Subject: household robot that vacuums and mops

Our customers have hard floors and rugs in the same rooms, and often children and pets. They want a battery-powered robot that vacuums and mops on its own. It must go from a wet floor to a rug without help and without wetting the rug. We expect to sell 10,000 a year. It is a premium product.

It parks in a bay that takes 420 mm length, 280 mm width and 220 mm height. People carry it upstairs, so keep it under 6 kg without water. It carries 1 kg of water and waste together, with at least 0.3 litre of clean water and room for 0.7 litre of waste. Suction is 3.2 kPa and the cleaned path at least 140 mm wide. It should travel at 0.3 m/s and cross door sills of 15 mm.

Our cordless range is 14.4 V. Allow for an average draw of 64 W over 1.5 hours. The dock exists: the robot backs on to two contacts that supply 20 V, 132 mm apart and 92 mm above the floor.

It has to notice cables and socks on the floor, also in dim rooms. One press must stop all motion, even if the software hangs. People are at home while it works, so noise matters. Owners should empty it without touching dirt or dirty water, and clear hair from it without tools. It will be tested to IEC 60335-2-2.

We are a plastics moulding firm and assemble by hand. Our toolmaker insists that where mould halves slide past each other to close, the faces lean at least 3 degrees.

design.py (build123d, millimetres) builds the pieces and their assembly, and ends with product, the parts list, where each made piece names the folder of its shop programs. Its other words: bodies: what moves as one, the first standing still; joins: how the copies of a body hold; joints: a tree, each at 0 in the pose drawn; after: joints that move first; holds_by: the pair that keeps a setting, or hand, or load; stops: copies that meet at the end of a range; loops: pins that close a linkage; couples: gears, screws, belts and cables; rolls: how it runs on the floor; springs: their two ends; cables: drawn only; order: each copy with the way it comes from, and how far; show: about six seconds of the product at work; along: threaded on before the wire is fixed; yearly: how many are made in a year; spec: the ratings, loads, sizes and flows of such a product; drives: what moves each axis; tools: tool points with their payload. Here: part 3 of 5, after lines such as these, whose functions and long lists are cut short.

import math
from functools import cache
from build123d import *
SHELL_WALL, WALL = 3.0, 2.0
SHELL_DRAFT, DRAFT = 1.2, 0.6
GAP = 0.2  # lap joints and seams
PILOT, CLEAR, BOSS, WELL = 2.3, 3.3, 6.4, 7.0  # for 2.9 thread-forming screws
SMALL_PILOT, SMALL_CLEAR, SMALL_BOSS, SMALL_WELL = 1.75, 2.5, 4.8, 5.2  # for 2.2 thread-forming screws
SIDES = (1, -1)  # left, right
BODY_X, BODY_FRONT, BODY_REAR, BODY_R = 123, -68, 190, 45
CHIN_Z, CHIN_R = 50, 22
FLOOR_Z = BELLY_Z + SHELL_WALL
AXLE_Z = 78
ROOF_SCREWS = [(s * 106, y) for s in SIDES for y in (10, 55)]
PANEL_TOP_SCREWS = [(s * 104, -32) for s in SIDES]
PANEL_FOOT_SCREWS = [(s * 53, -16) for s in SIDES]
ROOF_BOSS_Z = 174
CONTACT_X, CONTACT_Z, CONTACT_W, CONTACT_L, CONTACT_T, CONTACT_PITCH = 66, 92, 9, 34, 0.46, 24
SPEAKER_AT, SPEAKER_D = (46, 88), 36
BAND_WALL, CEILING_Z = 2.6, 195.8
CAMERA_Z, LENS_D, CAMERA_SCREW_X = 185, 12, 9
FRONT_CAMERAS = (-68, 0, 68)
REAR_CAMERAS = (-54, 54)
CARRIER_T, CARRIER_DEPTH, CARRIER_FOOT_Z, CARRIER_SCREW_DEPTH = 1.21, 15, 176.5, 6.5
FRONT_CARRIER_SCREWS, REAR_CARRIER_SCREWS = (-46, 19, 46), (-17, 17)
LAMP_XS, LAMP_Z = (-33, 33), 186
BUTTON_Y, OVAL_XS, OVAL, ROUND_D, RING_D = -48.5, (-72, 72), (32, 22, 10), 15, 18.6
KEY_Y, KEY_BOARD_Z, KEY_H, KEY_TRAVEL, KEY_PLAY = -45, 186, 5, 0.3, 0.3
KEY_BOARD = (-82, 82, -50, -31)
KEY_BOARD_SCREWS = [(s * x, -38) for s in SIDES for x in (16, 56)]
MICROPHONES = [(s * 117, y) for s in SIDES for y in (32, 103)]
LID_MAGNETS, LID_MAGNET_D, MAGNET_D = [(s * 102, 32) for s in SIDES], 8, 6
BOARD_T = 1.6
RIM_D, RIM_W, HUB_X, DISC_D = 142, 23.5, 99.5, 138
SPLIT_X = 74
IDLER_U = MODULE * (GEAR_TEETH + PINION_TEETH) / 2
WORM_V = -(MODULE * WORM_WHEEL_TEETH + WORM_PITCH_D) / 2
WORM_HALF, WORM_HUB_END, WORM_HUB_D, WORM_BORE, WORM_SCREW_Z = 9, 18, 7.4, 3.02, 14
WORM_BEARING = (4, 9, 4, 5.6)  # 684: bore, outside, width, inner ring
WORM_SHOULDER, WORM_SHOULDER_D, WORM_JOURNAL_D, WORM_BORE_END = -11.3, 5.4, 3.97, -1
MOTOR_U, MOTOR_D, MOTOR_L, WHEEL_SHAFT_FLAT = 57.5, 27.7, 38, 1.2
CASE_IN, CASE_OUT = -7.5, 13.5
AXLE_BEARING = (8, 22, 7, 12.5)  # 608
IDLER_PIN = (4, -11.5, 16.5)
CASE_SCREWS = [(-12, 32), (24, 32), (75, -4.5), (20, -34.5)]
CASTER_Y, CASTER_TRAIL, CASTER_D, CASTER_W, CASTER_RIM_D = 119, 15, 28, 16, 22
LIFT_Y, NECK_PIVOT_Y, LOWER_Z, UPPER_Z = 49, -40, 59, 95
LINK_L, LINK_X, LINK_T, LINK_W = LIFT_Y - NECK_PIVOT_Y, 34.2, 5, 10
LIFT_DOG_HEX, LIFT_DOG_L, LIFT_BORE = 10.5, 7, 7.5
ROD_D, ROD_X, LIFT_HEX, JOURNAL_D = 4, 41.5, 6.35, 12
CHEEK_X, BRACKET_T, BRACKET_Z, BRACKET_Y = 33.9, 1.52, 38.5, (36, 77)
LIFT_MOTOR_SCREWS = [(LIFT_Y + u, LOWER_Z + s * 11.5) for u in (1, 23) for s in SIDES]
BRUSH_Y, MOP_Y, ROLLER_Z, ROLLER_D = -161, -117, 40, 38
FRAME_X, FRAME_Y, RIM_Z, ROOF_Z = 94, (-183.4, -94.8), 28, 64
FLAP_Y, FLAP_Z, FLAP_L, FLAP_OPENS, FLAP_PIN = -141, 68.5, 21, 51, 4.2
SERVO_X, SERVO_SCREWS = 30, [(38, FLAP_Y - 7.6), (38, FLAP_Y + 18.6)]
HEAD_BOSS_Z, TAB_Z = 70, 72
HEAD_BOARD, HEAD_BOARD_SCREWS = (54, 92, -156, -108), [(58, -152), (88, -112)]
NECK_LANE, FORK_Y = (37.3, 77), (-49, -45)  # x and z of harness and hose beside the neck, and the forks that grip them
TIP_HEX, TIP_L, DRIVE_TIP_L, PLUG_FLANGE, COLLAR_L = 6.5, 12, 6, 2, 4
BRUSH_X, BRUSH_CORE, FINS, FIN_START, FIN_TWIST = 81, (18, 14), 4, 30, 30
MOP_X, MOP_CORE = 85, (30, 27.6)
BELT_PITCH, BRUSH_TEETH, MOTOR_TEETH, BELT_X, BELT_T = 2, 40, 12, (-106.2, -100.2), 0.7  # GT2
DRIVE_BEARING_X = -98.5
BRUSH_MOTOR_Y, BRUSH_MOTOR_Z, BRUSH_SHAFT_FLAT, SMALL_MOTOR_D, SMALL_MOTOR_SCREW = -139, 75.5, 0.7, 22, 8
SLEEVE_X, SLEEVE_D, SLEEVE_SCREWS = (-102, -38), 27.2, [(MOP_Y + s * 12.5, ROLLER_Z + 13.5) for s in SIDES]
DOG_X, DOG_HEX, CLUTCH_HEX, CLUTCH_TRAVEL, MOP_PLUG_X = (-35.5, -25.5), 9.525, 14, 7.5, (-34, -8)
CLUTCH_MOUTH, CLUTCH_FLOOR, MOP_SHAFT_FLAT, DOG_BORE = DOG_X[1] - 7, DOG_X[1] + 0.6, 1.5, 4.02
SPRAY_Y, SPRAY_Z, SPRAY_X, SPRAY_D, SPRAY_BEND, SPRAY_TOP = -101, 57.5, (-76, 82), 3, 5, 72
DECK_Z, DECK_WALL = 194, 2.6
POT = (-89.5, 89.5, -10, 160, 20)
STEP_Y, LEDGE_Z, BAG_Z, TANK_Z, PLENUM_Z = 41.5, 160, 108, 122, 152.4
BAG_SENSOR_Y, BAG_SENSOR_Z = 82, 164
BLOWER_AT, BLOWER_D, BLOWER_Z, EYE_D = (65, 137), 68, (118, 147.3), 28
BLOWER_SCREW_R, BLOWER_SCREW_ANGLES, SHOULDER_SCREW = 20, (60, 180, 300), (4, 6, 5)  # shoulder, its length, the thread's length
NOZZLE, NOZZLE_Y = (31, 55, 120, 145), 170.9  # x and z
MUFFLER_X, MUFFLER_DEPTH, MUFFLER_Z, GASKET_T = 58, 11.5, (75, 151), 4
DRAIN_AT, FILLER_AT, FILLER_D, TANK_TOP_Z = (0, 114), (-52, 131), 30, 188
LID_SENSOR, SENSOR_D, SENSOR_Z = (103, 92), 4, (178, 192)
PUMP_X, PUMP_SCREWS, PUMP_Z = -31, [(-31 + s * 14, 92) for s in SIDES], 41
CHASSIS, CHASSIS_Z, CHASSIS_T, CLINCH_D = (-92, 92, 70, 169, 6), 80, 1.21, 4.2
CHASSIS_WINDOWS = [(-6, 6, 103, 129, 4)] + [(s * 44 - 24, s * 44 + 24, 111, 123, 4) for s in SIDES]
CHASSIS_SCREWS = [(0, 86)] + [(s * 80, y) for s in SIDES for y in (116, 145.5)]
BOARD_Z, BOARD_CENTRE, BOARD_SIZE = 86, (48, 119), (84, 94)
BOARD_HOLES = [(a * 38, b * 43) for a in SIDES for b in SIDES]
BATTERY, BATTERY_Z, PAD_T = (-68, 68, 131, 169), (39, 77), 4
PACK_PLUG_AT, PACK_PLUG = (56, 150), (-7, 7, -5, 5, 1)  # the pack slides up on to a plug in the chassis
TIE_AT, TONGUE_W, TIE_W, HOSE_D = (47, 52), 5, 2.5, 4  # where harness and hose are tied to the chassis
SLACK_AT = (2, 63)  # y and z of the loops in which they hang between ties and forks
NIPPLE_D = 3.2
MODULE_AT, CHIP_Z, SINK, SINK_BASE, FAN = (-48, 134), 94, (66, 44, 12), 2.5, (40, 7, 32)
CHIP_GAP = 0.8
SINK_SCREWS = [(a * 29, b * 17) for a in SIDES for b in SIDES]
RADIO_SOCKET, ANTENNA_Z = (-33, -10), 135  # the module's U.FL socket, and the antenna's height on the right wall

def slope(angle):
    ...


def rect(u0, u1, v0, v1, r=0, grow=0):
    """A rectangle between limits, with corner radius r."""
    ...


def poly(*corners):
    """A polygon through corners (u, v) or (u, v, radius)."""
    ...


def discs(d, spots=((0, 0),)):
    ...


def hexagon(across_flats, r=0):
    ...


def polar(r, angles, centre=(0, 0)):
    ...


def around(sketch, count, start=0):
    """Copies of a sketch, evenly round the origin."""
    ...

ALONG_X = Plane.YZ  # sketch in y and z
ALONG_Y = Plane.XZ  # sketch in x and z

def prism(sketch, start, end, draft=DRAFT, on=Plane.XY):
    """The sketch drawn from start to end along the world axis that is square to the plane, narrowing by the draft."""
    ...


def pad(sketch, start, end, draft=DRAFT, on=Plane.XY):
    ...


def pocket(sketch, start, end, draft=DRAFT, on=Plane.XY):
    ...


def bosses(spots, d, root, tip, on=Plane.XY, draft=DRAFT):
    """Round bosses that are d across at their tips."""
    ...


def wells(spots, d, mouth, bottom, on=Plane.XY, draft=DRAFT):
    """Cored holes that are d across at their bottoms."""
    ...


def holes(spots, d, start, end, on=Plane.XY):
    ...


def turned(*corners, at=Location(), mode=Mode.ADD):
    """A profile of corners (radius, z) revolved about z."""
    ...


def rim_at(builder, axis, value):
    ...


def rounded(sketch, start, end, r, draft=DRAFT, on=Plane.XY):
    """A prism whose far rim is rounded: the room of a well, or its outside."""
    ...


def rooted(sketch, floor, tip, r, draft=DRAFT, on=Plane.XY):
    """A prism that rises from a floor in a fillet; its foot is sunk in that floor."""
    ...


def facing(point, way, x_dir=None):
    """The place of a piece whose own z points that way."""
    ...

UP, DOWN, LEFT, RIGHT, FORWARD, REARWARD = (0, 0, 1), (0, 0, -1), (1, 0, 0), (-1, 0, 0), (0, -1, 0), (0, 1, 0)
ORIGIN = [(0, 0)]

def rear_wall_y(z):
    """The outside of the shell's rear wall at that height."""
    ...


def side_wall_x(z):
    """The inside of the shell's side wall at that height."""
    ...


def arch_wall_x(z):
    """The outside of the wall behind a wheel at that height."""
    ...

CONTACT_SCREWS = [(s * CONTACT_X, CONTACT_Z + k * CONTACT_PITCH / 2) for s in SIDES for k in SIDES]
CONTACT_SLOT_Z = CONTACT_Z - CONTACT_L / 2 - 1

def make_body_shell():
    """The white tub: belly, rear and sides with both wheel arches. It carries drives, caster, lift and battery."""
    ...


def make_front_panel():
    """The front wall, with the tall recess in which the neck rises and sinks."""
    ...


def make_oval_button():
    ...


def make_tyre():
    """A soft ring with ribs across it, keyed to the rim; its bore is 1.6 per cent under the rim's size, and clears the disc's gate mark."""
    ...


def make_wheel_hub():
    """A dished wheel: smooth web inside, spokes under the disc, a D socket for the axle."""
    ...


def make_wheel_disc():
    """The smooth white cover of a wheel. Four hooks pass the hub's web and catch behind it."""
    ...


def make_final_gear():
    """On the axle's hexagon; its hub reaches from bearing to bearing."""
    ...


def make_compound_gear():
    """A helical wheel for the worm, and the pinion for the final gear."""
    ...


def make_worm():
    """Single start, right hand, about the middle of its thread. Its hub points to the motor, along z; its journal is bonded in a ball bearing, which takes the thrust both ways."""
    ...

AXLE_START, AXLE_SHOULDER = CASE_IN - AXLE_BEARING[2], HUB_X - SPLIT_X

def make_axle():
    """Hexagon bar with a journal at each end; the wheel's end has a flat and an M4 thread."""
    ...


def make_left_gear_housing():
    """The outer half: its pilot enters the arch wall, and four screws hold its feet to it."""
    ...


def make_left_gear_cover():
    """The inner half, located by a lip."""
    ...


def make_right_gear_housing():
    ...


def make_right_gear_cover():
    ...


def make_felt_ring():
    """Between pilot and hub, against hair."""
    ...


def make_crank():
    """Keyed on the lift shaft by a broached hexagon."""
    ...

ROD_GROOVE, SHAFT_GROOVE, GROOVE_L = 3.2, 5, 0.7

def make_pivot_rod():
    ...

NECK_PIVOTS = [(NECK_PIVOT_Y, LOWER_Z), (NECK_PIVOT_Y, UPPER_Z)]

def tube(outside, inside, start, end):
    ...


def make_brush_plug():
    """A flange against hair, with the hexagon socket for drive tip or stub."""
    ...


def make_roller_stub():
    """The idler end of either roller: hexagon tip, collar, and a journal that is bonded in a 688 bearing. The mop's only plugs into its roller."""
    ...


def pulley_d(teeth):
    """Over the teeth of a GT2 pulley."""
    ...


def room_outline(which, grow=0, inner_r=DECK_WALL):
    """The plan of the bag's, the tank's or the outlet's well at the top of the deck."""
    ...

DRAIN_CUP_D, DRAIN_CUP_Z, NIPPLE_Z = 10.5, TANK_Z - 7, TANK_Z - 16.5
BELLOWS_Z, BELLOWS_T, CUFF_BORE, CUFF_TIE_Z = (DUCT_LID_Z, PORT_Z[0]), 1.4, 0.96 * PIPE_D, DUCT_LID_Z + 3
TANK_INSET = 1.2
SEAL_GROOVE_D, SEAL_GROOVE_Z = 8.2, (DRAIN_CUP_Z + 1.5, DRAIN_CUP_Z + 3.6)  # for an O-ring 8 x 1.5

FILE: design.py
def make_tank_top():
    """Welded on the tank, with the filler neck and a rib to lift it by."""
    with BuildPart() as part:
        pad(room_outline("tank", -TANK_INSET, 6), TANK_TOP_Z, TANK_TOP_Z + WALL, 0)
        pad(room_outline("tank", -TANK_INSET - WALL - 0.15, 3.9) - room_outline("tank", -TANK_INSET - WALL - 1.5, 2.5), TANK_TOP_Z + 0.5, TANK_TOP_Z - 2, 0)
        add(rooted(discs(FILLER_D + 3.7, [FILLER_AT]), TANK_TOP_Z, TANK_TOP_Z - 5, WALL / 2))
        wells([FILLER_AT], FILLER_D - 0.1, TANK_TOP_Z + WALL, TANK_TOP_Z - 5)
        add(rooted(rect(-18, 14, FILLER_AT[1] - 0.9, FILLER_AT[1] + 0.9, 0.6), TANK_TOP_Z + WALL, TANK_TOP_Z + 7.5, 0.8))
    return part.part


def make_tank_cap():
    """A silicone plug with a grip and a pinhole vent, about the top of the filler neck."""
    r = FILLER_D / 2
    with BuildPart() as part:
        turned((0, 0), (r - 2.2, 0), (r - 2.1, -6), (r - 0.4, -6), (r + 0.4, -4.5), (r + 0.4, 0), (r + 3, 0), (r + 3, 2, 1), (0, 2))
        pad(rect(-10, 10, -1, 1, 0.9), 1, 5.5, 1)
        holes([(0, 7)], 1.3, 0, 2)
    return part.part


FILTER_T, MOUNT_T = 10, 3


def make_filter():
    """Open-cell foam over the blower's eye."""
    with BuildPart() as part:
        pad(room_outline("outlet", -0.2, 3), PLENUM_Z + 4, PLENUM_Z + 4 + FILTER_T, 0)
    return part.part


def make_blower_mount():
    """The rubber ring on which the blower hangs; it also seals the eye."""
    with BuildPart() as part:
        add(tube(52, EYE_D, 0, MOUNT_T))
        holes(polar(BLOWER_SCREW_R, BLOWER_SCREW_ANGLES), SHOULDER_SCREW[0], 0, MOUNT_T)
    return part.part


PORT_CENTRE = (sum(NOZZLE[:2]) / 2, sum(NOZZLE[2:]) / 2 - CONTACT_Z)
NOZZLE_SEAT = Pos(*PORT_CENTRE, MUFFLER_DEPTH + 0.4) * Rot(SHELL_DRAFT, 0, 0)  # on the muffler, square to the nozzle


def port_outline(grow=0):
    """The inside of the blower's nozzle, about its middle."""
    x, y = (NOZZLE[1] - NOZZLE[0]) / 2 - WALL, (NOZZLE[3] - NOZZLE[2]) / 2 - WALL
    return rect(-x, x, -y, y, 2, grow)


def muffler_outline(grow=0):
    return rect(-MUFFLER_X, MUFFLER_X, MUFFLER_Z[0] - CONTACT_Z, MUFFLER_Z[1] - CONTACT_Z, 6, grow)


def make_muffler():
    """A shallow box on the rear wall, z inward from it, that leads the exhaust over foam down to the slots."""
    ears = [(x, z - CONTACT_Z) for x, z in CONTACT_SCREWS]
    with BuildPart() as part:
        add(rounded(muffler_outline(), 0, MUFFLER_DEPTH, 2.7, 1))
        pad(Sketch() + [rect(min(x, x * 0.8) - 3.6, max(x, x * 0.8) + 3.6, y - 3.6, y + 3.6, 3.5) for x, y in ears], 0, WALL, 0)
        bosses(ears, SMALL_BOSS, 0, 9)
        holes(ears, SMALL_PILOT, 0, 9)
        add(NOZZLE_SEAT * prism(port_outline(4), 0, -1.5, 0))
        top = (NOZZLE[3] - NOZZLE[2]) / 2 + 1  # a ramp, down which the blower's gasket slides on to its seat
        add(NOZZLE_SEAT * prism(poly((top, 0), (top + 6, -2), (top + 6, 1), (top, 1)), -14.5, 14.5, 0, ALONG_X), mode=Mode.SUBTRACT)
        add(rounded(muffler_outline(-1.8), 0, MUFFLER_DEPTH - 1.8, 0.9, 1), mode=Mode.SUBTRACT)
        pocket(Pos(*PORT_CENTRE) * port_outline(), MUFFLER_DEPTH - 1.8, MUFFLER_DEPTH + 1, 0)
    return part.part


def make_muffler_foam():
    with BuildPart() as part:
        pad(muffler_outline(-2.9) - rect(NOZZLE[0] - 1, MUFFLER_X, NOZZLE[2] - 1 - CONTACT_Z, MUFFLER_Z[1]), MUFFLER_DEPTH - 1.8 - 3, MUFFLER_DEPTH - 1.8, 0)
    return part.part


def make_nozzle_gasket():
    with BuildPart() as part:
        pad(port_outline(3) - port_outline(), 0, GASKET_T, 0)
    return part.part


# ================================================================ chassis, carriers, contacts and boards
BOARD_SCREWS = [(s * BOARD_CENTRE[0] + u, BOARD_CENTRE[1] + v) for s in SIDES for u, v in BOARD_HOLES]


def make_chassis():
    """The steel plate that holds the battery down and carries and shields main board and computer; harness and hose are tied to its two tongues."""
    top = CHASSIS_Z + CHASSIS_T
    with BuildPart() as part:
        pad(rect(*CHASSIS), CHASSIS_Z, top, 0)
        (x, y), half = TIE_AT, TONGUE_W / 2
        for s in SIDES:
            pad(rect(s * x - half, s * x + half, y - 3, CHASSIS[2] + 1) + rect(s * x - half - 1.5, s * x + half + 1.5, y - 5, y - 2, 1), CHASSIS_Z, top, 0)
        holes(CHASSIS_SCREWS + BOARD_SCREWS, CLINCH_D, CHASSIS_Z, top)
        pocket(Pos(*PACK_PLUG_AT) * rect(*PACK_PLUG) + [rect(*window) for window in CHASSIS_WINDOWS], CHASSIS_Z, top, 0)
    return part.part


def make_battery_pad():
    with BuildPart() as part:
        pad(rect(-46, 46, -9, 9, 3), 0, PAD_T, 0)
    return part.part


CARRIER_TOP, CARRIER_FRONT, CABLE_HOLE = 191.5, 3.3, 7  # a five-way JST SH plug passes the hole


def carrier(half, cameras, lamps, screws):
    """An angle behind the band: y inward from the band's outside, z as in the robot."""
    t, y, z = CARRIER_T, CARRIER_DEPTH, CARRIER_FOOT_Z
    with BuildPart() as part:
        pad(poly((CARRIER_FRONT, z), (y, z, t), (y, CARRIER_TOP), (y + t, CARRIER_TOP), (y + t, z - t, 2 * t), (CARRIER_FRONT, z - t)), -half, half, 0, ALONG_X)
        holes([(x, CAMERA_Z) for x in cameras + lamps], CABLE_HOLE, y - 1, y + 2, ALONG_Y)
        holes([(x + s * CAMERA_SCREW_X, CAMERA_Z) for x in cameras for s in SIDES], 2.3, y - 1, y + 2, ALONG_Y)
        holes([(x, CARRIER_SCREW_DEPTH) for x in screws], SMALL_CLEAR, z - 2, z + 1)
    return part.part


FRONT_CARRIER, REAR_CARRIER = (82, FRONT_CAMERAS, LAMP_XS, FRONT_CARRIER_SCREWS), (21, (0,), (), REAR_CARRIER_SCREWS)


def make_front_carrier():
    return carrier(*FRONT_CARRIER)


def make_rear_carrier():
    return carrier(*REAR_CARRIER)


CONTACT_TAB, CONTACT_BEND = (4.8, 9), 0.92


def make_contact():
    """A charging strip on the outside of the rear wall, z inward; its tab passes the wall and takes a push-on lead."""
    t, low, (wide, long), r = CONTACT_T, CONTACT_SLOT_Z - CONTACT_Z, CONTACT_TAB, CONTACT_BEND
    with BuildPart() as part:
        pad(poly((CONTACT_L / 2, 0), (low + t, 0, r), (low + t, long), (low, long), (low, -t, r + t), (CONTACT_L / 2, -t)), -wide / 2, wide / 2, 0, ALONG_X)
        pad(rect(-CONTACT_W / 2, CONTACT_W / 2, 1.5 - CONTACT_L / 2, CONTACT_L / 2, 1), -t, 0, 0)
        holes([(0, s * CONTACT_PITCH / 2) for s in SIDES], SMALL_CLEAR, -t, 0)
    return part.part


def sink_section():
    """Across the fins, about the middle of the underside. The fan's screws bite into the narrow gaps."""
    wide, _, high = SINK
    return rect(-wide / 2, wide / 2, 0, SINK_BASE) + [rect(x - 0.9, x + 0.9, 1, high) for x in (s * k for s in SIDES for k in (2.8, 8.4, 14, 18, 23))]


def make_heat_sink():
    with BuildPart() as part:
        pad(sink_section(), -SINK[1] / 2, SINK[1] / 2, 0, ALONG_Y)
        holes(SINK_SCREWS, 2.4, 0, SINK_BASE)
    return part.part


def board(outline, screws, d):
    with BuildPart() as part:
        pad(rect(*outline, 2), 0, BOARD_T, 0)
        holes(screws, d, 0, BOARD_T)
    return part.part


BOARD_OUTLINE = (-BOARD_SIZE[0] / 2, BOARD_SIZE[0] / 2, -BOARD_SIZE[1] / 2, BOARD_SIZE[1] / 2)


def make_main_board():
    return board(BOARD_OUTLINE, BOARD_HOLES, 3.2)


def make_computer_board():
    return board(BOARD_OUTLINE, BOARD_HOLES, 3.2)


def make_key_board():
    return board(KEY_BOARD, KEY_BOARD_SCREWS, SMALL_CLEAR)


def make_head_board():
    return board(HEAD_BOARD, HEAD_BOARD_SCREWS, SMALL_CLEAR)


# ================================================================ bought parts
@cache
def make_tapping_screw(d, length):
    head, high = 0.95 * d, 0.83 * d
    with BuildPart() as part:
        turned((0, -length), (0.1 * d, -length), (d / 2, 0.8 * d - length), (d / 2, 0), (head, 0), (head, 0.57 * high), (0.65 * head, high), (0, high))
        cross_recess(d, high)
    return part.part


@cache
def make_pan_screw(d, length):
    head, high = {2: 2, 3: 2.8}[d], 0.8 * d
    with BuildPart() as part:
        turned((0, -length), (0.38 * d, -length), (d / 2, 0.12 * d - length), (d / 2, 0), (head, 0), (head, 0.45 * high), (0.6 * head, high), (0, high))
        cross_recess(d, high)
    return part.part


def cross_recess(d, high):
    pocket(rect(-d / 2, d / 2, -d / 9, d / 9) + rect(-d / 9, d / 9, -d / 2, d / 2), high, 0.4 * high, 0)


def make_set_screw(d, length):
    with BuildPart() as part:
        turned((0, -length), (0.38 * d, -length), (d / 2, 0.12 * d - length), (d / 2, 0), (0, 0))
        pocket(hexagon({2: 0.9, 2.5: 1.3}[d]), 0, -0.39 * length, 0)
    return part.part


def make_wheel_screw():
    with BuildPart() as part:
        turned((0, -10), (1.55, -10), (2, -9.5), (2, 0), (3.8, 0), (3.8, 0.35), (3.45, 0.9), (1.55, 2.2), (0, 2.2))
        pocket(hexagon(2.5), 2.2, 0.7, 0)
    return part.part


def make_shoulder_screw():
    """From the face of its shoulder, which sets the squeeze of the blower's rubber."""
    d, long, thread = SHOULDER_SCREW
    with BuildPart() as part:
        turned((0, -thread), (1.15, -thread), (1.5, 0.35 - thread), (1.5, 0), (d / 2, 0), (d / 2, long), (3.5, long), (3.5, long + 2.5, 0.3), (0, long + 2.5))
        pocket(hexagon(2), long + 2.5, long + 0.7, 0)
    return part.part


def make_clinch_nut():
    with BuildPart() as part:
        turned((1.5, -0.9), (CLINCH_D / 2, -0.9), (CLINCH_D / 2, 0), (3.15, 0), (3.15, 1.5), (1.5, 1.5))
    return part.part


def make_dowel(d, length):
    with BuildPart() as part:
        pad(discs(d), 0, length, 0)
        chamfer(part.edges().filter_by(GeomType.CIRCLE), d / 10)
    return part.part


def make_e_clip(groove, outside, thick):
    """It opens toward x."""
    with BuildPart() as part:
        pad(discs(outside) - discs(groove) - poly((0, 0.42 * groove), (0, -0.42 * groove), (outside / 2, -0.45 * groove), (outside / 2, 0.45 * groove)), 0, thick, 0)
    return part.part


def make_inner_ring(bearing):
    bore, _, width, ring = bearing
    return tube(ring, bore, 0, width)


def make_outer_ring(bearing):
    _, outside, width, ring = bearing
    with BuildPart() as part:
        add(tube(outside, ring + 0.4, 0, width))
        chamfer(part.edges().filter_by(GeomType.CIRCLE).group_by(SortBy.RADIUS)[-1], 0.3)
    return part.part


def make_magnet(d):
    with BuildPart() as part:
        pad(discs(d), 0, 3, 0)
        chamfer(part.edges().filter_by(GeomType.CIRCLE), 0.15)
    return part.part


def make_o_ring():
    return Torus(SEAL_GROOVE_D / 2 + 0.75, 0.75)


def make_lamp():
    with BuildPart() as part:
        turned((0, 0), (1.9, 0), (1.9, 1), (1.5, 1), (1.5, 5.15, 1.45), (0, 5.15))
        pad(rect(-1.5, -1, -0.25, 0.25) + rect(1, 1.5, -0.25, 0.25), 0, -4, 0)
    return part.part


# ---------------------------------------------------------------- motors: the face at z = 0, the shaft along z
def armature(shaft, d, start, end, tip, play=0, flat=None):
    """The turning part of a motor; with play, its room in the case. flat: its distance from the axis, and where it starts."""
    with BuildPart() as part:
        pad(discs(d + 2 * play), start - play, end + play, 0)
        pad(discs(shaft + play), start - 2 - play, tip, 0)
        if flat:
            pocket(rect(flat[0], shaft, -shaft, shaft), flat[1], tip, 0)
    return part.part


WHEEL_ARMATURE, BRUSH_ARMATURE, MOP_ARMATURE = (3, 20, -31, -7, 22), (2, 12, -30, -6, 15.4), (4, 14, -14, -6, DOG_X[1] - SLEEVE_X[1] + WALL)
ENCODER_L, MOP_MOTOR_L, BRUSH_MOTOR_L = 9, 56, 38
SMALL_MOTOR_HOLES = polar(SMALL_MOTOR_SCREW, (0, 180))


def make_wheel_motor():
    """With the encoder's cap, whose socket keys it in the cradle."""
    with BuildPart() as part:
        pad(discs(MOTOR_D), 0, -MOTOR_L, 0)
        fillet(rim_at(part, Axis.Z, 0), 1)
        pad(discs(10), 0, WALL, 0)
        pad(discs(24) + rect(0, 19, -4.1, 4.1), -MOTOR_L, -MOTOR_L - ENCODER_L, 0)
        pocket(rect(0, 20, -5, 5) - discs(24), -MOTOR_L, -MOTOR_L - GAP - 0.1, 0)
        add(armature(*WHEEL_ARMATURE, 0.06), mode=Mode.SUBTRACT)
    return part.part


def make_wheel_motor_shaft():
    return armature(*WHEEL_ARMATURE, flat=(WHEEL_SHAFT_FLAT, 4))


def small_motor(length, rotor):
    with BuildPart() as part:
        pad(discs(SMALL_MOTOR_D), 0, -length, 0)
        chamfer(part.edges().filter_by(GeomType.CIRCLE), 0.4)
        holes(SMALL_MOTOR_HOLES, 2, 0, -4.5)
        add(armature(*rotor, 0.06), mode=Mode.SUBTRACT)
    return part.part


def make_brush_motor():
    with BuildPart() as part:
        add(small_motor(BRUSH_MOTOR_L, BRUSH_ARMATURE))
        add(tube(6, BRUSH_ARMATURE[0] + 0.06, 0, 1.5))
    return part.part


def make_brush_motor_shaft():
    return armature(*BRUSH_ARMATURE, flat=(BRUSH_SHAFT_FLAT, -BELT_X[1] - 1 - FRAME_X + WALL))


def make_mop_motor():
    return small_motor(MOP_MOTOR_L, MOP_ARMATURE)


def make_mop_motor_shaft():
    with BuildPart() as part:
        add(armature(*MOP_ARMATURE))
        pocket(rect(-3, 3, MOP_SHAFT_FLAT, 3), DOG_X[0] - SLEEVE_X[1] + WALL, MOP_ARMATURE[-1], 0)
    return part.part


def make_shaft_seal():
    return tube(8, MOP_ARMATURE[0], 0, WALL)


def make_belt():
    """Round both pulleys, in the robot's y and z."""
    def loop(grow):
        (a, ra), (b, rb) = ((Vector(y, z), pulley_d(teeth) / 2 + grow) for y, z, teeth in ((BRUSH_Y, ROLLER_Z, BRUSH_TEETH), (BRUSH_MOTOR_Y, BRUSH_MOTOR_Z, MOTOR_TEETH)))
        line, spread = math.degrees(math.atan2((b - a).Y, (b - a).X)), math.degrees(math.acos((ra - rb) / (b - a).length))
        on_a, on_b = (polar(r, (line - spread, line + spread), (c.X, c.Y)) for c, r in ((a, ra), (b, rb)))
        return discs(2 * ra, [a]) + discs(2 * rb, [b]) + poly(*on_a, *on_b[::-1])
    with BuildPart() as part:
        pad(loop(BELT_T) - loop(0), *BELT_X, 0, ALONG_X)
    return part.part


GEARBOX_X, GEARBOX, LIFT_MOTOR_END = (10.4, CHEEK_X - BRACKET_T), (-15, 31, -15, 15, 3), 62
OUTPUT_END = GEARBOX_X[1] - 0.6


def lift_output(play=0):
    with BuildPart() as part:
        pad(discs(15 + play), GEARBOX_X[0], OUTPUT_END + play, 0)
        pad(discs(20 + 2 * play), GEARBOX_X[0] + 6 - play, GEARBOX_X[0] + 13 + play, 0)
    return part.part


def make_lift_motor():
    """About its hollow output; z is the robot's x, and the motor points along x, to the rear."""
    face = GEARBOX_X[1]
    with BuildPart() as part:
        pad(rect(*GEARBOX), *GEARBOX_X, 0)
        add(facing((GEARBOX[1], 2, face - 12.4), LEFT) * prism(discs(24.4), 0, LIFT_MOTOR_END - GEARBOX[1], 0))
        add(lift_output(0.06), mode=Mode.SUBTRACT)
        holes(ORIGIN, JOURNAL_D + 4, face, OUTPUT_END)
        holes([(y - LIFT_Y, z - LOWER_Z) for y, z in LIFT_MOTOR_SCREWS], 3, face, face - 6)
    return part.part


def make_lift_output():
    with BuildPart() as part:
        add(lift_output())
        holes(ORIGIN, LIFT_BORE, *GEARBOX_X)
        pocket(hexagon(LIFT_DOG_HEX + 0.1), OUTPUT_END, OUTPUT_END - LIFT_DOG_L, 0)
    return part.part


ACTUATOR, PUSH_ROD_D = (15, 69, -7, 11, 2), 7


def push_rod(play=0):
    return prism(discs(PUSH_ROD_D + play, [(0, LINK_T / 2)]), ACTUATOR[1] - 25 - 25 * play, LINK_L - 9, 0, ALONG_X)


def make_tilt_actuator():
    """The top link, from its fixed pivot along x, z outward, at the length that holds the head level."""
    with BuildPart() as part:
        pad(rect(*ACTUATOR), LINK_T / 2 - 7.5, LINK_T / 2 + 7.5, 0)
        pad(discs(LINK_W) + rect(0, ACTUATOR[0], -4, 4), 0, LINK_T, 0)
        holes(ORIGIN, ROD_D + 0.05, 0, LINK_T)
        add(push_rod(0.06), mode=Mode.SUBTRACT)
    return part.part


def make_push_rod():
    with BuildPart() as part:
        add(push_rod())
        pad(discs(LINK_W - 1, [(LINK_L, 0)]) + rect(LINK_L - 10, LINK_L, -2.4, 2.4), 0, LINK_T, 0)
        holes([(LINK_L, 0)], ROD_D + 0.05, 0, LINK_T)
    return part.part


SERVO_ARMATURE = (4, 6, -8, -3, 1)


def make_servo():
    """About its output, with the robot's axes."""
    ear = HEAD_BOSS_Z - FLAP_Z
    screws = [(x - SERVO_X, y - FLAP_Y) for x, y in SERVO_SCREWS]
    with BuildPart() as part:
        pad(rect(0, 18, -4.8, 15.8, 1), -4, 4, 0)
        pad(rect(4.5, 11.5, screws[0][1] - 2.6, screws[1][1] + 2.6, 1.5), ear, ear + 1.2, 0)
        holes(screws, SMALL_CLEAR, ear, ear + 1.2)
        add(facing((0, 0, 0), RIGHT) * armature(*SERVO_ARMATURE, 0.06), mode=Mode.SUBTRACT)
    return part.part


def make_servo_output():
    """A slotted coupling, along z."""
    with BuildPart() as part:
        add(armature(*SERVO_ARMATURE))
        pad(discs(6.5), 0.3, 5, 0)
        pocket(rect(-1.1, 1.1, -4, 4), 1.3, 5, 0)
    return part.part


BLOWER_ARMATURE, VOLUTE_Z, BLOWER_MOTOR = (3, 18, -7, -1, 5), (3, 22), (30, -10)


def make_blower():
    """About its axis, from the underside of the volute; the eye is on top and the nozzle points to the rear."""
    (x, y), (z0, z1), (x0, x1, n0, n1) = BLOWER_AT, BLOWER_Z, NOZZLE
    with BuildPart() as part:
        pad(discs(BLOWER_D), 0, z1 - z0, 0)
        fillet(part.edges().filter_by(GeomType.CIRCLE), 1.5)
        pad(discs(BLOWER_MOTOR[0]), 0, BLOWER_MOTOR[1], 0)
        pad(rect(x0 - x, x1 - x, n0 - z0, n1 - z0, 3), 0, NOZZLE_Y - y, 0, ALONG_Y)
        holes(ORIGIN, BLOWER_D - 2 * WALL, *VOLUTE_Z)
        pocket(rect(x0 - x + WALL, x1 - x - WALL, n0 - z0 + WALL, n1 - z0 - WALL - 1, 2), 8, NOZZLE_Y - y, 0, ALONG_Y)
        holes(ORIGIN, EYE_D - 1, VOLUTE_Z[0], z1 - z0)
        holes(polar(BLOWER_SCREW_R, BLOWER_SCREW_ANGLES), 3, z1 - z0, z1 - z0 - 6.3)
        add(armature(*BLOWER_ARMATURE, 0.06), mode=Mode.SUBTRACT)
    return part.part


def make_impeller():
    low, high = VOLUTE_Z[0] + 1, VOLUTE_Z[1] - 1
    with BuildPart() as part:
        add(armature(*BLOWER_ARMATURE))
        pad(discs(54), low, low + 1.2, 0)
        pad(around(poly((13, 0), (20, 4.5), (24.5, 11), (23.8, 11.6), (19.3, 5.2), (12.6, 0.9)), 11), low + 1, high, 0)
    return part.part


PUMP_D, PUMP_Y, PUMP_AXIS_Z, PUMP_INLET, PUMP_OUTLET = 18, (79, 102, 119), 54, (17, 114, 54), (-9, 97, 62.5)


def make_pump():
    """Motor, roller head with two nipples, and a foot; x is from its axis."""
    with BuildPart() as part:
        pad(discs(PUMP_D, [(0, PUMP_AXIS_Z)]), *PUMP_Y[:2], 0, ALONG_Y)
        pad(rect(-12, 12, PUMP_Z + 1, PUMP_AXIS_Z + 12, 6), *PUMP_Y[1:], 0, ALONG_Y)
        pad(rect(-18, 18, 88, 96, 2), PUMP_Z, PUMP_Z + 1.5, 0)
        pad(rect(-5, 5, 88, PUMP_Y[1] + 1), PUMP_Z + 1, PUMP_AXIS_Z, 0)
        pad(discs(NIPPLE_D, [PUMP_INLET[1:]]), 0, PUMP_INLET[0], 0, ALONG_X)
        holes([PUMP_INLET[1:]], 1.6, 5, PUMP_INLET[0], ALONG_X)
        pad(discs(NIPPLE_D, [PUMP_OUTLET[::2]]), PUMP_Y[1], PUMP_OUTLET[1], 0, ALONG_Y)
        holes([PUMP_OUTLET[::2]], 1.6, PUMP_Y[1] + 5, PUMP_OUTLET[1], ALONG_Y)
        holes([(x - PUMP_X, y) for x, y in PUMP_SCREWS], SMALL_CLEAR, PUMP_Z, PUMP_Z + 1.5)
    return part.part


def make_tank_valve():
    return tube(6, 2.5, 0, 5.5)


def make_tube_plug():
    with BuildPart() as part:
        turned((0, -4), (1, -4), (1.2, -3), (1.2, 0), (1.6, 0), (1.6, 1.5), (0, 1.5))
    return part.part


# ---------------------------------------------------------------- electrics
def pack_blades(play=0):
    """Minus, thermistor and plus."""
    return Sketch() + [rect(x - 0.4, x + 0.4, -1.75, 1.75, 0, play) for x in (-4, 0, 4)]


def make_battery():
    """Eight cells of 18 x 65 in shrink sleeve, two end to end, with a socket between the upper rows."""
    x0, x1, y0, y1 = BATTERY
    with BuildPart() as part:
        pad(rect(y0, y1, *BATTERY_Z, 9), x0, x1, 0, ALONG_X)
        fillet(rim_at(part, Axis.X, x0) + rim_at(part, Axis.X, x1), 1)
        pad(Pos(*PACK_PLUG_AT) * rect(-7, 7, -3.5, 3.5, 1), BATTERY_Z[1] - 1, CHASSIS_Z - 1.6, 0)
        pocket(Pos(*PACK_PLUG_AT) * pack_blades(0.05), CHASSIS_Z, BATTERY_Z[1] - 3, 0)
    return part.part


def make_battery_plug():
    """From the chassis's underside: flange, three blades, and two barbs that snap over the sheet."""
    x, t = PACK_PLUG[1], CHASSIS_T + 0.05
    with BuildPart() as part:
        pad(rect(*PACK_PLUG, 1.2), 0, -1, 0)
        pad(rect(*PACK_PLUG, -0.1), 0, t + 2.6, 0)
        pad(pack_blades(), -1, -5.5, 0)
        for s in SIDES:
            y = s * PACK_PLUG[3]
            pad(poly((y - s * 0.5, t), (y + s * 0.4, t), (y - s * 0.1, t + 1.6), (y - s * 0.5, t + 1.6)), -x / 2, x / 2, 0, ALONG_X)
    return part.part


def make_computer():
    """A module on two mezzanine plugs, from the carrier board's top; four spacers take the heat sink."""
    top = CHIP_Z - BOARD_Z - BOARD_T
    with BuildPart() as part:
        pad(rect(-25, 25, -20, -15) + rect(-25, 25, 15, 20), 0, 3, 0)
        pad(rect(-35, 35, -22.5, 22.5, 2), 3, 4.2, 0)
        pad(rect(-11, 11, -11, 11), 4.2, top - CHIP_GAP, 0)
        pad(Sketch() + [rect(s * 21 - 5, s * 21 + 5, -7, 7) for s in SIDES], 4.2, 5.2, 0)
        pad(discs(2.6, [RADIO_SOCKET]), 4.2, 5.4, 0)
        pad(discs(4.4, SINK_SCREWS), 0, top, 0)
        holes(SINK_SCREWS, 2, top, top - 4.5)
    return part.part


def make_antenna():
    """A film for Wi-Fi and Bluetooth, from its self-adhesive face; its lead is potted on the middle"""
    with BuildPart() as part:
        pad(rect(-20, 20, -4, 4, 1), 0, 0.3, 0)
        pad(rect(-1.5, 1.5, -3, 3, 1), 0.3, 2, 0)
    return part.part


def make_thermal_pad():
    """Squeezed between chip and heat sink."""
    with BuildPart() as part:
        pad(rect(-10, 10, -10, 10), -CHIP_GAP, 1 - CHIP_GAP, 0)
    return part.part


FAN_SCREWS = [(a * FAN[2] / 2, b * FAN[2] / 2) for a in SIDES for b in SIDES]


def make_fan():
    side, high, _ = FAN
    with BuildPart() as part:
        pad(rect(-side / 2, side / 2, -side / 2, side / 2, 3) - discs(side - 2), 0, high, 0)
        pad(discs(17), 0, high - 0.5, 0)
        pad(around(rect(8, side / 2 - 0.5, -0.8, 0.8), 4), 0, 1.2, 0)
        pad(around(poly((8, -1), (17.5, 2), (16.5, 7.5), (7.5, 3)), 7), 3, 4.5, 0)
        pad(around(rect(0, side / 2 - 0.5, -0.4, 0.4), 4, 45) + [discs(d + 0.8) - discs(d - 0.8) for d in (19, 24, 29, 34)], high - 0.8, high, 0)  # guard
        holes(FAN_SCREWS, CLEAR, 0, high)
    return part.part


CAMERA_HOLES, HOLDER_L, LENS_Z = [(s * CAMERA_SCREW_X, 0) for s in SIDES], 8, (3.5, 13.2)


def make_camera():
    """From the carrier's face along its line of sight: board and M12 holder."""
    with BuildPart() as part:
        pad(rect(-12, 12, -7, 7, 1), 0, 1.2, 0)
        pad(discs(14), 0, HOLDER_L, 0)
        pad(rect(-11.2, 11.2, -2.2, 2.2, 2.1), 0, 5, 0)
        holes(ORIGIN, LENS_D, LENS_Z[0], HOLDER_L)
        holes(CAMERA_HOLES, 2, 0, 4.6)
    return part.part


def make_lens():
    r, (back, front) = LENS_D / 2, LENS_Z
    with BuildPart() as part:
        turned((0, back), (r, back), (r, front - 0.3), (r - 0.3, front), (r - 1.2, front), (r - 1.4, front - 0.4), (0, front - 0.4))
        add(Pos(0, 0, front + 1 - 8) * Sphere(8, mode=Mode.PRIVATE) & prism(discs(2 * r - 2.8), front - 0.5, front + 2, 0))
    return part.part


def make_microphone():
    """Its port and adhesive gasket face z = 0."""
    with BuildPart() as part:
        pad(rect(-2.3, 2.3, -5, 5, 0.6), 0, -1.2, 0)
        pad(rect(-1.5, 1.5, -2, 2), -1.2, -2.3, 0)
        holes(ORIGIN, 1, 0, -1.5)
    return part.part


def make_key_switch():
    with BuildPart() as part:
        pad(rect(-3, 3, -3, 3), 0, 3.5, 0)
        holes(ORIGIN, 3.56, 3.5, 2 - KEY_TRAVEL)
    return part.part


def make_key_plunger():
    with BuildPart() as part:
        pad(discs(3.5), 2, KEY_H, 0)
    return part.part


def make_grommet():
    """From the carrier's face, through it."""
    r, t = CABLE_HOLE / 2, CARRIER_T
    with BuildPart() as part:
        turned((2.25, -0.8), (r + 0.8, -0.8, 0.3), (r + 0.8, 0), (r, 0), (r, t), (r + 0.8, t), (r + 0.8, t + 0.8, 0.3), (2.25, t + 0.8))
    return part.part


def make_edge_trim():
    """In the chassis's cable slot."""
    slot, top = CHASSIS_WINDOWS[0], CHASSIS_Z + CHASSIS_T
    with BuildPart() as part:
        pad(rect(*slot, 1.2) - rect(*slot, -0.8), CHASSIS_Z - 0.8, top + 0.8, 0)
        pocket(rect(*slot, 2) - rect(*slot), CHASSIS_Z, top, 0)
    return part.part


def make_cable_tie():
    """Drawn tight round a tongue of the chassis and the cable on it, about the middle of the tongue; y is along the cable."""
    def loop(grow):
        x, t, r = TONGUE_W / 2 + grow, CHASSIS_T / 2, HOSE_D / 2 + grow
        return poly((-x, -t - grow, grow), (x, -t - grow, grow), (r, t + HOSE_D + grow, r - 0.1), (-r, t + HOSE_D + grow, r - 0.1)) + rect(-TONGUE_W / 2, TONGUE_W / 2, -t, t)
    with BuildPart() as part:
        pad(loop(1), -TIE_W / 2, TIE_W / 2, 0, ALONG_Y)
        pad(rect(-2.2, 2.2, -4.5, -1), -1.8, 1.8, 0, ALONG_Y)
        pocket(loop(0), -TIE_W, TIE_W, 0, ALONG_Y)
    return part.part


def make_bellows_tie():
    """Drawn tight round the foot of the bellows, which it clamps on the duct's spigot; its head lies forward"""
    d = CUFF_BORE + 2 * BELLOWS_T
    with BuildPart() as part:
        pad(discs(d + 2), -TIE_W / 2, TIE_W / 2, 0)
        pad(rect(-2.2, 2.2, -d / 2 - 4.5, -d / 2 - 0.5), -1.8, 1.8, 0)
        holes(ORIGIN, d, -TIE_W, TIE_W)
    return part.part


def make_speaker():
    r = SPEAKER_D / 2
    with BuildPart() as part:
        turned((0, 1.4), (5, 1.8), (r - 2.5, 0.5), (r - 2.5, 0), (r, 0), (r, 2.4), (9, 2.8), (9, 4), (0, 4))
    return part.part


def make_lid_sensor():
    with BuildPart() as part:
        pad(discs(SENSOR_D), *SENSOR_Z, 0)
    return part.part


def make_bag_sensor():
    """From its self-adhesive face."""
    with BuildPart() as part:
        pad(rect(-10, 10, -7, 7, 2), 0, 4, 0)
    return part.part


def make_hose_clip():
    """A spring band with two ears, drawn as one with the wall of the hose that it squeezes on the nipple"""
    with BuildPart() as part:
        pad(discs(HOSE_D + 1) + [Rot(0, 0, s * 25) * rect(0, HOSE_D / 2 + 2.2, -0.2, 0.2) for s in SIDES], -1.5, 1.5, 0)
        holes(ORIGIN, NIPPLE_D + 0.02, -1.5, 1.5)
    return part.part


# ================================================================ places
def axial(x, y, z, side=1, x_dir=REARWARD):
    """The place of a piece whose own z points to that side of the robot."""
    return facing((side * x, y, z), (side, 0, 0), x_dir)


def upright(spots, z):
    return [Pos(x, y, z) for x, y in spots]


def inverted(spots, z):
    return [facing((x, y, z), DOWN) for x, y in spots]


def at(place, x=0, y=0, z=0):
    return place * Pos(x, y, z)


WHEELS = [axial(HUB_X, 0, AXLE_Z, s, DOWN) for s in SIDES]
AXLES = [axial(SPLIT_X, 0, AXLE_Z, s, DOWN) for s in SIDES]
GEAR_CASES = [axial(s * SPLIT_X, 0, AXLE_Z) for s in SIDES]
IDLERS = [axial(SPLIT_X, IDLER_U, AXLE_Z, s) for s in SIDES]
WORM_Z = AXLE_Z + WORM_V
WHEEL_MOTORS = [facing((s * SPLIT_X, MOTOR_U, WORM_Z), FORWARD, UP) for s in SIDES]
WORMS = [facing((s * SPLIT_X, IDLER_U, WORM_Z), REARWARD, UP) for s in SIDES]
WORM_BEARINGS = [at(worm, z=WORM_SHOULDER - WORM_BEARING[2]) for worm in WORMS]
AXLE_BEARINGS = [at(axle, z=w) for axle in AXLES for w in (AXLE_START, CASE_OUT)]
CASTER, CASTER_WHEEL = Pos(0, CASTER_Y), axial(0, CASTER_Y + CASTER_TRAIL, CASTER_D / 2)
ROD_SPOTS = [(LIFT_Y, UPPER_Z), *NECK_PIVOTS]
LIFT, TOP_LINK = axial(0, LIFT_Y, LOWER_Z), axial(LINK_X, LIFT_Y, UPPER_Z, -1, FORWARD)
BRUSH, MOP = axial(0, BRUSH_Y, ROLLER_Z), axial(0, MOP_Y, ROLLER_Z)
BRUSH_MOTOR, MOP_MOTOR = axial(FRAME_X - WALL, BRUSH_MOTOR_Y, BRUSH_MOTOR_Z, -1), at(MOP, z=SLEEVE_X[1] - WALL)
STUBS = [at(BRUSH, z=BRUSH_X + PLUG_FLANGE), at(MOP, z=MOP_X + PLUG_FLANGE)]
ROLLER_BEARINGS = [at(stub, z=COLLAR_L) for stub in STUBS] + [at(BRUSH, z=DRIVE_BEARING_X)]
WALL_NORMAL = (0, -1, slope(SHELL_DRAFT))
REAR_WALL = facing((0, rear_wall_y(CONTACT_Z), CONTACT_Z), WALL_NORMAL, LEFT)
MUFFLER = at(REAR_WALL, z=SHELL_WALL)
BLOWER = Pos(*BLOWER_AT, BLOWER_Z[0])
COMPUTER, HEAT_SINK = Pos(*MODULE_AT, BOARD_Z + BOARD_T), Pos(*MODULE_AT, CHIP_Z)
CAMERAS = [facing((x, BODY_FRONT + CARRIER_DEPTH, CAMERA_Z), FORWARD, LEFT) for x in FRONT_CAMERAS]
CAMERAS += [facing((x, BODY_REAR - CARRIER_DEPTH, CAMERA_Z), REARWARD, RIGHT) for x in REAR_CAMERAS]
BAG_SENSOR = facing((POT[1] + DECK_WALL - (DECK_Z - BAG_SENSOR_Z) * slope(DRAFT), BAG_SENSOR_Y, BAG_SENSOR_Z), (1, 0, -slope(DRAFT)), REARWARD)
ANTENNA = facing((-side_wall_x(ANTENNA_Z), MODULE_AT[1] + RADIO_SOCKET[1], ANTENNA_Z), (1, 0, slope(SHELL_DRAFT)), REARWARD)
INLET, OUTLET = ((PUMP_X + x, y, z) for x, y, z in (PUMP_INLET, PUMP_OUTLET))
HOSE_CLIPS = [facing((*DRAIN_AT, NIPPLE_Z + 3), UP, REARWARD), at(facing(INLET, RIGHT, UP), z=2.5), at(facing(OUTLET, REARWARD, RIGHT), z=2.5), facing((SPRAY_X[0], SPRAY_Y, ROOF_Z + 4), UP, FORWARD)]
BUTTON_XS = (*OVAL_XS, 0)
FLIP = Rot(180, 0, 0)


# ================================================================ sockets and cables
# socket: x, y and the way that its lead leaves
MAIN_SOCKETS = dict(battery=(90, 137, LEFT), charge=(90, 151, LEFT), bag=(90, 120, LEFT), left=(90, 103, LEFT), lid=(86.5, 89, LEFT), head=(48, 72, FORWARD),
                    tilt=(26, 72, FORWARD), blower=(65, 110, UP), right=(22, 108, UP), lift=(22, 119.5, UP), pump=(22, 126, UP), link=(14, 89, UP))

COMPUTER_SOCKETS = dict(link=(-14, 89, UP), camera1=(-58, 106, UP), camera2=(-69, 99.5, UP), camera3=(-80, 93, UP), keys=(-69, 87, UP), speaker=(-43, 79, UP),
                        camera4=(-49, 162, UP), camera5=(-31, 162, UP), fan=(-66, 162, UP))
KEY_SOCKETS = dict(link=(-44, -31, REARWARD), lamp1=(-28, -31, REARWARD), lamp2=(28, -31, REARWARD), left=(82, -37.3, LEFT), right=(-82, -37.3, RIGHT))
HEAD_SOCKETS = dict(harness=(54, -116, RIGHT), servo=(60, -136, UP), brush=(69, -156, FORWARD), mop=(79, -156, FORWARD))
PAIR, TRIPLE = ("black", "red"), ("black", "red", "yellow")


def plug(sockets, name, board_z=BOARD_Z, rise=2.5):
    """Where a lead leaves its plug."""
    x, y, way = sockets[name]
    return x, y, board_z + BOARD_T + rise + (3 if way == UP else 0)


def lay(body, d, *corners):
    """The points of a cable that runs straight between corners and rounds them at a little over three diameters."""
    corners = [Vector(*c) for c in corners]
    ways = [(b - a).normalized() for a, b in zip(corners, corners[1:])]
    points = [(corners[0], ways[0])]
    for corner, before, after in zip(corners[1:], ways, ways[1:]):
        half = math.radians(before.get_angle(after)) / 2
        reach = 3.2 * d * math.tan(half)
        points += [(corner - before * reach, before), (corner + after * reach, after)]
    points.append((corners[-1], ways[-1]))
    points = [p for p, q in zip(points, points[1:]) if (p[0] - q[0]).length > 1] + points[-1:]
    return [[body, [round(v, 1) for v in point], [round(v, 3) for v in way]] for point, way in points]


def cable(d, finish, *corners, on="frame"):
    return {"d": d, "finish": f"{finish} rubber", "through": lay(on, d, *corners)}


def wires(d, finishes, *corners, on="frame"):
    """Single wires side by side along one way."""
    shifts = [0.8 * d * (k - (len(finishes) - 1) / 2) * Vector(1, 1, 1) for k in range(len(finishes))]
    return [cable(d, finish, *[Vector(corner) + shift for corner in corners], on=on) for finish, shift in zip(finishes, shifts)]


def span(d, finish, fixed, moving, to="head", slack=None):
    """A cable with a free span from the frame to what the lift moves. The bottom of a slack loop rises and falls with the middle of the cranks."""
    loop = [["crank", list(slack), list(FORWARD)]] if slack else []
    return {"d": d, "finish": f"{finish} rubber", "through": lay("frame", d, *fixed) + loop + lay(to, d, *moving)}


def down_into(end, z, *before):
    return [*before, (*end[:2], z), end]


def camera_lead(k, lane_x, lane_y, lane_z):
    """From a front camera over the right wheel arch to the computer."""
    x, end = FRONT_CAMERAS[k - 1], plug(COMPUTER_SOCKETS, f"camera{k}")
    return cable(1.8, "grey", (x, BODY_FRONT + CARRIER_DEPTH, CAMERA_Z), (x, lane_y, CAMERA_Z), (x, lane_y, lane_z), (lane_x, lane_y, lane_z), (lane_x, end[1], lane_z),
                 *down_into(end, 100, (lane_x, end[1], 100)))


def antenna_lead():
    """Coaxial, down the right wall and across to the computer's socket."""
    x, y, z = at(COMPUTER, RADIO_SOCKET[0] - 1.3, RADIO_SOCKET[1], 4.9).position
    feed = at(ANTENNA, y=-3, z=1.1).position
    return cable(1.1, "grey", feed, (feed.X + (feed.Z - z) * slope(SHELL_DRAFT), y, z), (x, y, z))


def lamp_leads(k):
    x, end = LAMP_XS[k - 1], plug(KEY_SOCKETS, f"lamp{k}", KEY_BOARD_Z, 1.5)
    return wires(0.8, PAIR, (x, BODY_FRONT + 9.5, LAMP_Z), (x, -51, 184.6), (end[0], -40, 181.5), (end[0], -25, 181.5), (end[0], -25, end[2]), end)


def microphone_leads(s, hand):
    (x, front), (_, rear) = MICROPHONES[:2]
    z, end = CEILING_Z - 1.2, plug(KEY_SOCKETS, hand, KEY_BOARD_Z, 1.5)
    return [*wires(0.9, ("grey", "white"), (s * x, rear - 3.5, z), (s * x, rear - 3.5, 181), (s * x, front + 3.5, 181), (s * x, front + 3.5, z)),
            *wires(0.9, ("grey", "white"), (s * x, front - 3.5, z), (s * x, front - 3.5, end[2]), (s * x, -25, end[2]), (s * 109, end[1], end[2]), end)]


def all_cables():
    main, computer = ({name: plug(sockets, name) for name in sockets} for sockets in (MAIN_SOCKETS, COMPUTER_SOCKETS))
    head = {name: plug(HEAD_SOCKETS, name, HEAD_BOSS_Z) for name in HEAD_SOCKETS}
    keys = plug(KEY_SOCKETS, "link", KEY_BOARD_Z, 1.5)
    (neck_x, neck_z), (tie_x, tie_y), over, under = NECK_LANE, TIE_AT, CHASSIS_Z + CHASSIS_T + HOSE_D / 2, CHASSIS_Z - HOSE_D / 2
    side_z, tab_y, tab_z, encoder = main["battery"][2], rear_wall_y(CONTACT_SLOT_Z) - CONTACT_TAB[1], CONTACT_SLOT_Z + 0.4, (MOTOR_U + MOTOR_L + 5, WORM_Z + 15)
    (pack_x, pack_y), sensor_x, actuator_x = PACK_PLUG_AT, BAG_SENSOR.position.X + 2, 7.5 - LINK_X - LINK_T / 2
    from_side = lambda name, x, z, dy=0, deep=2: [(x, main[name][1] + dy, z), (x, main[name][1] + dy, side_z), (main[name][0] - deep, main[name][1] + dy, side_z)]
    through_slot = lambda name, z, top=105: down_into(main[name], top, (0, main[name][1], z), (0, main[name][1], top))
    rear_y, tail_x = BODY_REAR - CARRIER_DEPTH, BRUSH_MOTOR_L + WALL - FRAME_X
    return [
        cable(2.2, "red", (pack_x + PACK_PLUG[1], pack_y + 2, CHASSIS_Z + 2.7), (109, pack_y + 2, CHASSIS_Z + 2.7), *from_side("battery", 109, side_z, deep=8)[1:]),  # flat, three cores
        cable(1.8, "red", (CONTACT_X, tab_y, tab_z), (CONTACT_X, 172, tab_z), (86, 172, tab_z), (98, 165, tab_z + 2), (98, 165, side_z), *from_side("charge", 98, side_z, 1.2)[1:]),
        cable(1.8, "black", (-CONTACT_X, tab_y, tab_z), (-CONTACT_X, 172, tab_z - 0.5), (-50, 172, 70), (88, 172, 70), (102, 165, 72), (102, 165, side_z), *from_side("charge", 102, side_z, -1.2)[1:]),
        cable(2, "grey", (sensor_x, BAG_SENSOR_Y + 10, BAG_SENSOR_Z), (sensor_x, 102, BAG_SENSOR_Z), *from_side("bag", 105, 150)),
        span(2.4, "black", [main["tilt"], (main["tilt"][0], 58, side_z), (-8, 50, 88)], [(actuator_x + 6, 30, 92), (actuator_x, 30, 92)], "top link"),
        cable(2.8, "black", (SPLIT_X + 4.1, *encoder), *from_side("left", 102, encoder[1])),
        cable(2.8, "black", (4.1 - SPLIT_X, *encoder), (-48, *encoder), (-28, main["right"][1], encoder[1]), *through_slot("right", encoder[1])),
        cable(2.6, "black", (20, LIFT_Y + LIFT_MOTOR_END, LOWER_Z + 2), (20, main["lift"][1], LOWER_Z + 2), *through_slot("lift", LOWER_Z + 2)),
        *wires(1.2, PAIR, (PUMP_X, 83, PUMP_AXIS_Z + PUMP_D / 2), (PUMP_X, 83, 74), (PUMP_X, main["pump"][1], 74), *through_slot("pump", 74, 102)),
        cable(3, "black", *down_into(main["blower"], 112, (BLOWER_AT[0], BLOWER_AT[1] - BLOWER_MOTOR[0] / 2, 112))),
        *wires(1, PAIR, (*LID_SENSOR, SENSOR_Z[0]), (*LID_SENSOR, 150), *from_side("lid", 97, 120)),
        cable(2.5, "black", main["link"], *down_into(computer["link"], 102, (*main["link"][:2], 102))),
        camera_lead(1, -95, -43, 167), camera_lead(2, -97.5, -40, 170), camera_lead(3, -95, -37, 173),
        cable(1.8, "grey", (REAR_CAMERAS[0], rear_y, CAMERA_Z), (REAR_CAMERAS[0], 167, CAMERA_Z), (REAR_CAMERAS[0], 167, 120), *down_into(computer["camera4"], 102)),
        cable(1.8, "grey", (REAR_CAMERAS[1], rear_y, CAMERA_Z), (REAR_CAMERAS[1], 167, CAMERA_Z), (REAR_CAMERAS[1], 167, 168), (-31, 167, 168), (-31, 167, 120), *down_into(computer["camera5"], 102)),
        *wires(1.6, ("black", "grey"), keys, (keys[0], -22, keys[2]), (keys[0], -22, 176), (-97.5, -22, 176), (-97.5, 87, 176), *down_into(computer["keys"], 101, (-97.5, 87, 101))),
        *wires(1, PAIR, *[(x, y, FLOOR_Z + 1.4) for x, y in ((SPEAKER_AT[0] - SPEAKER_D / 2, SPEAKER_AT[1]), (21, SPEAKER_AT[1]), (11, 77.8), (-56, 77.8), (-56, 52))], (-56, 52, 99),
              *down_into(computer["speaker"], 99)),
        *wires(0.9, TRIPLE, *down_into(computer["fan"], 109, (computer["fan"][0], MODULE_AT[1] + FAN[0] / 2, 109))),
        antenna_lead(), *lamp_leads(1), *lamp_leads(2), *microphone_leads(1, "left"), *microphone_leads(-1, "right"),
        span(HOSE_D, "black", [main["head"], (main["head"][0], 67, side_z), (tie_x, tie_y + 4, over), (tie_x, tie_y - 6, over)],
                [(neck_x, FORK_Y[1] + 2, neck_z), (neck_x, -70, neck_z), (neck_x, head["harness"][1], head["harness"][2] + 1), (*head["harness"][:2], head["harness"][2] + 1)],
                slack=(tie_x, *SLACK_AT)),
        *wires(0.9, TRIPLE, (44, head["servo"][1], FLAP_Z + 4), *down_into(head["servo"], 82, (44, head["servo"][1], 82)), on="head"),
        cable(2.4, "black", (tail_x, BRUSH_MOTOR_Y, BRUSH_MOTOR_Z), (-42, BRUSH_MOTOR_Y, BRUSH_MOTOR_Z), (-42, -168, head["brush"][2]), (head["brush"][0], -168, head["brush"][2]), head["brush"], on="head"),
        *wires(1.3, PAIR, (SLEEVE_X[1] - WALL - MOP_MOTOR_L, MOP_Y, ROLLER_Z), (-107, MOP_Y, ROLLER_Z), (-107, MOP_Y, 69), (-37, MOP_Y, 69), (-37, -172, 69), (55, -172, 69),
              (head["mop"][0], -172, head["mop"][2]), head["mop"], on="head"),
        cable(HOSE_D, "white", (*DRAIN_AT, NIPPLE_Z + 7), (*DRAIN_AT, INLET[2]), (INLET[0] - 4.5, *INLET[1:])),
        span(HOSE_D, "white", [(OUTLET[0], OUTLET[1] + 4.5, OUTLET[2]), (OUTLET[0], 90, OUTLET[2]), (-tie_x, tie_y + 9, under), (-tie_x, tie_y - 6, under)],
                [(-neck_x, FORK_Y[1] + 2, neck_z), (-neck_x, -65, neck_z), (-neck_x, SPRAY_Y, 82.3), (SPRAY_X[0], SPRAY_Y, 82.3), (SPRAY_X[0], SPRAY_Y, SPRAY_TOP - 6)],
                slack=(-tie_x, *SLACK_AT)),
    ]


if __name__ == "__main__":
    screw, small_screw, m2_screw, m3_screw, clinch_nut = make_tapping_screw(2.9, 9.5), make_tapping_screw(2.2, 6.5), make_pan_screw(2, 5), make_pan_screw(3, 6), make_clinch_nut()
    tyre, hub, disc, felt_ring = make_tyre(), make_wheel_hub(), make_wheel_disc(), make_felt_ring()
    axle, final_gear, compound, worm = make_axle(), make_final_gear(), make_compound_gear(), make_worm()
    wheel_motor, wheel_motor_shaft, wheel_screw = make_wheel_motor(), make_wheel_motor_shaft(), make_wheel_screw()
    crank, rod, rod_clip, shaft_clip = make_crank(), make_pivot_rod(), make_e_clip(ROD_GROOVE, 7, 0.6), make_e_clip(SHAFT_GROOVE, 11, 0.7)
    brush_plug, stub, oval_button, magnet, lid_magnet = make_brush_plug(), make_roller_stub(), make_oval_button(), make_magnet(MAGNET_D), make_magnet(LID_MAGNET_D)
    camera, lens, rear_carrier, contact, battery_pad = make_camera(), make_lens(), make_rear_carrier(), make_contact(), make_battery_pad()
    assembly = Compound(children=[
        Location() * make_body_shell(),  # Body shell-1
        Location() * make_front_panel(),  # Front panel-1
        *[place * screw for place in inverted(PANEL_FOOT_SCREWS, CHIN_Z - WALL)],  # Panel screw
        *[place * screw for place in inverted(ROOF_SCREWS + PANEL_TOP_SCREWS, ROOF_BOSS_Z - WALL)],  # Top screw
        GEAR_CASES[0] * make_left_gear_housing(),  # Left gear housing-1
        GEAR_CASES[0] * make_left_gear_cover(),  # Left gear cover-1
        GEAR_CASES[1] * make_right_gear_housing(),  # Right gear housing-1
        GEAR_CASES[1] * make_right_gear_cover(),  # Right gear cover-1
        *[facing((s * (SPLIT_X - WALL), u, AXLE_Z + v), (-s, 0, 0)) * screw for s in SIDES for u, v in CASE_SCREWS],  # Gear case screw
        *[axial(arch_wall_x(AXLE_Z + v) + 0.02, u, AXLE_Z + v, s) * screw for s in SIDES for u, v in CASE_SCREWS],  # Drive screw
        *[place * wheel_motor for place in WHEEL_MOTORS],  # Wheel motor
        *[place * wheel_motor_shaft for place in WHEEL_MOTORS],  # Wheel motor shaft
        *[place * worm for place in WORMS],  # Worm
        *[place * make_inner_ring(WORM_BEARING) for place in WORM_BEARINGS],  # Worm bearing inner
        *[place * make_outer_ring(WORM_BEARING) for place in WORM_BEARINGS],  # Worm bearing outer
        *[Pos(s * SPLIT_X, IDLER_U + WORM_SCREW_Z, WORM_Z + WHEEL_SHAFT_FLAT + 2.5) * make_set_screw(2, 2.5) for s in SIDES],  # Worm screw
        *[place * compound for place in IDLERS],  # Compound gear
        *[at(place, z=IDLER_PIN[1]) * make_dowel(IDLER_PIN[0], IDLER_PIN[2] - IDLER_PIN[1]) for place in IDLERS],  # Idler pin
        *[place * final_gear for place in AXLES],  # Final gear
        *[place * axle for place in AXLES],  # Axle
        *[place * make_inner_ring(AXLE_BEARING) for place in AXLE_BEARINGS],  # Axle bearing inner
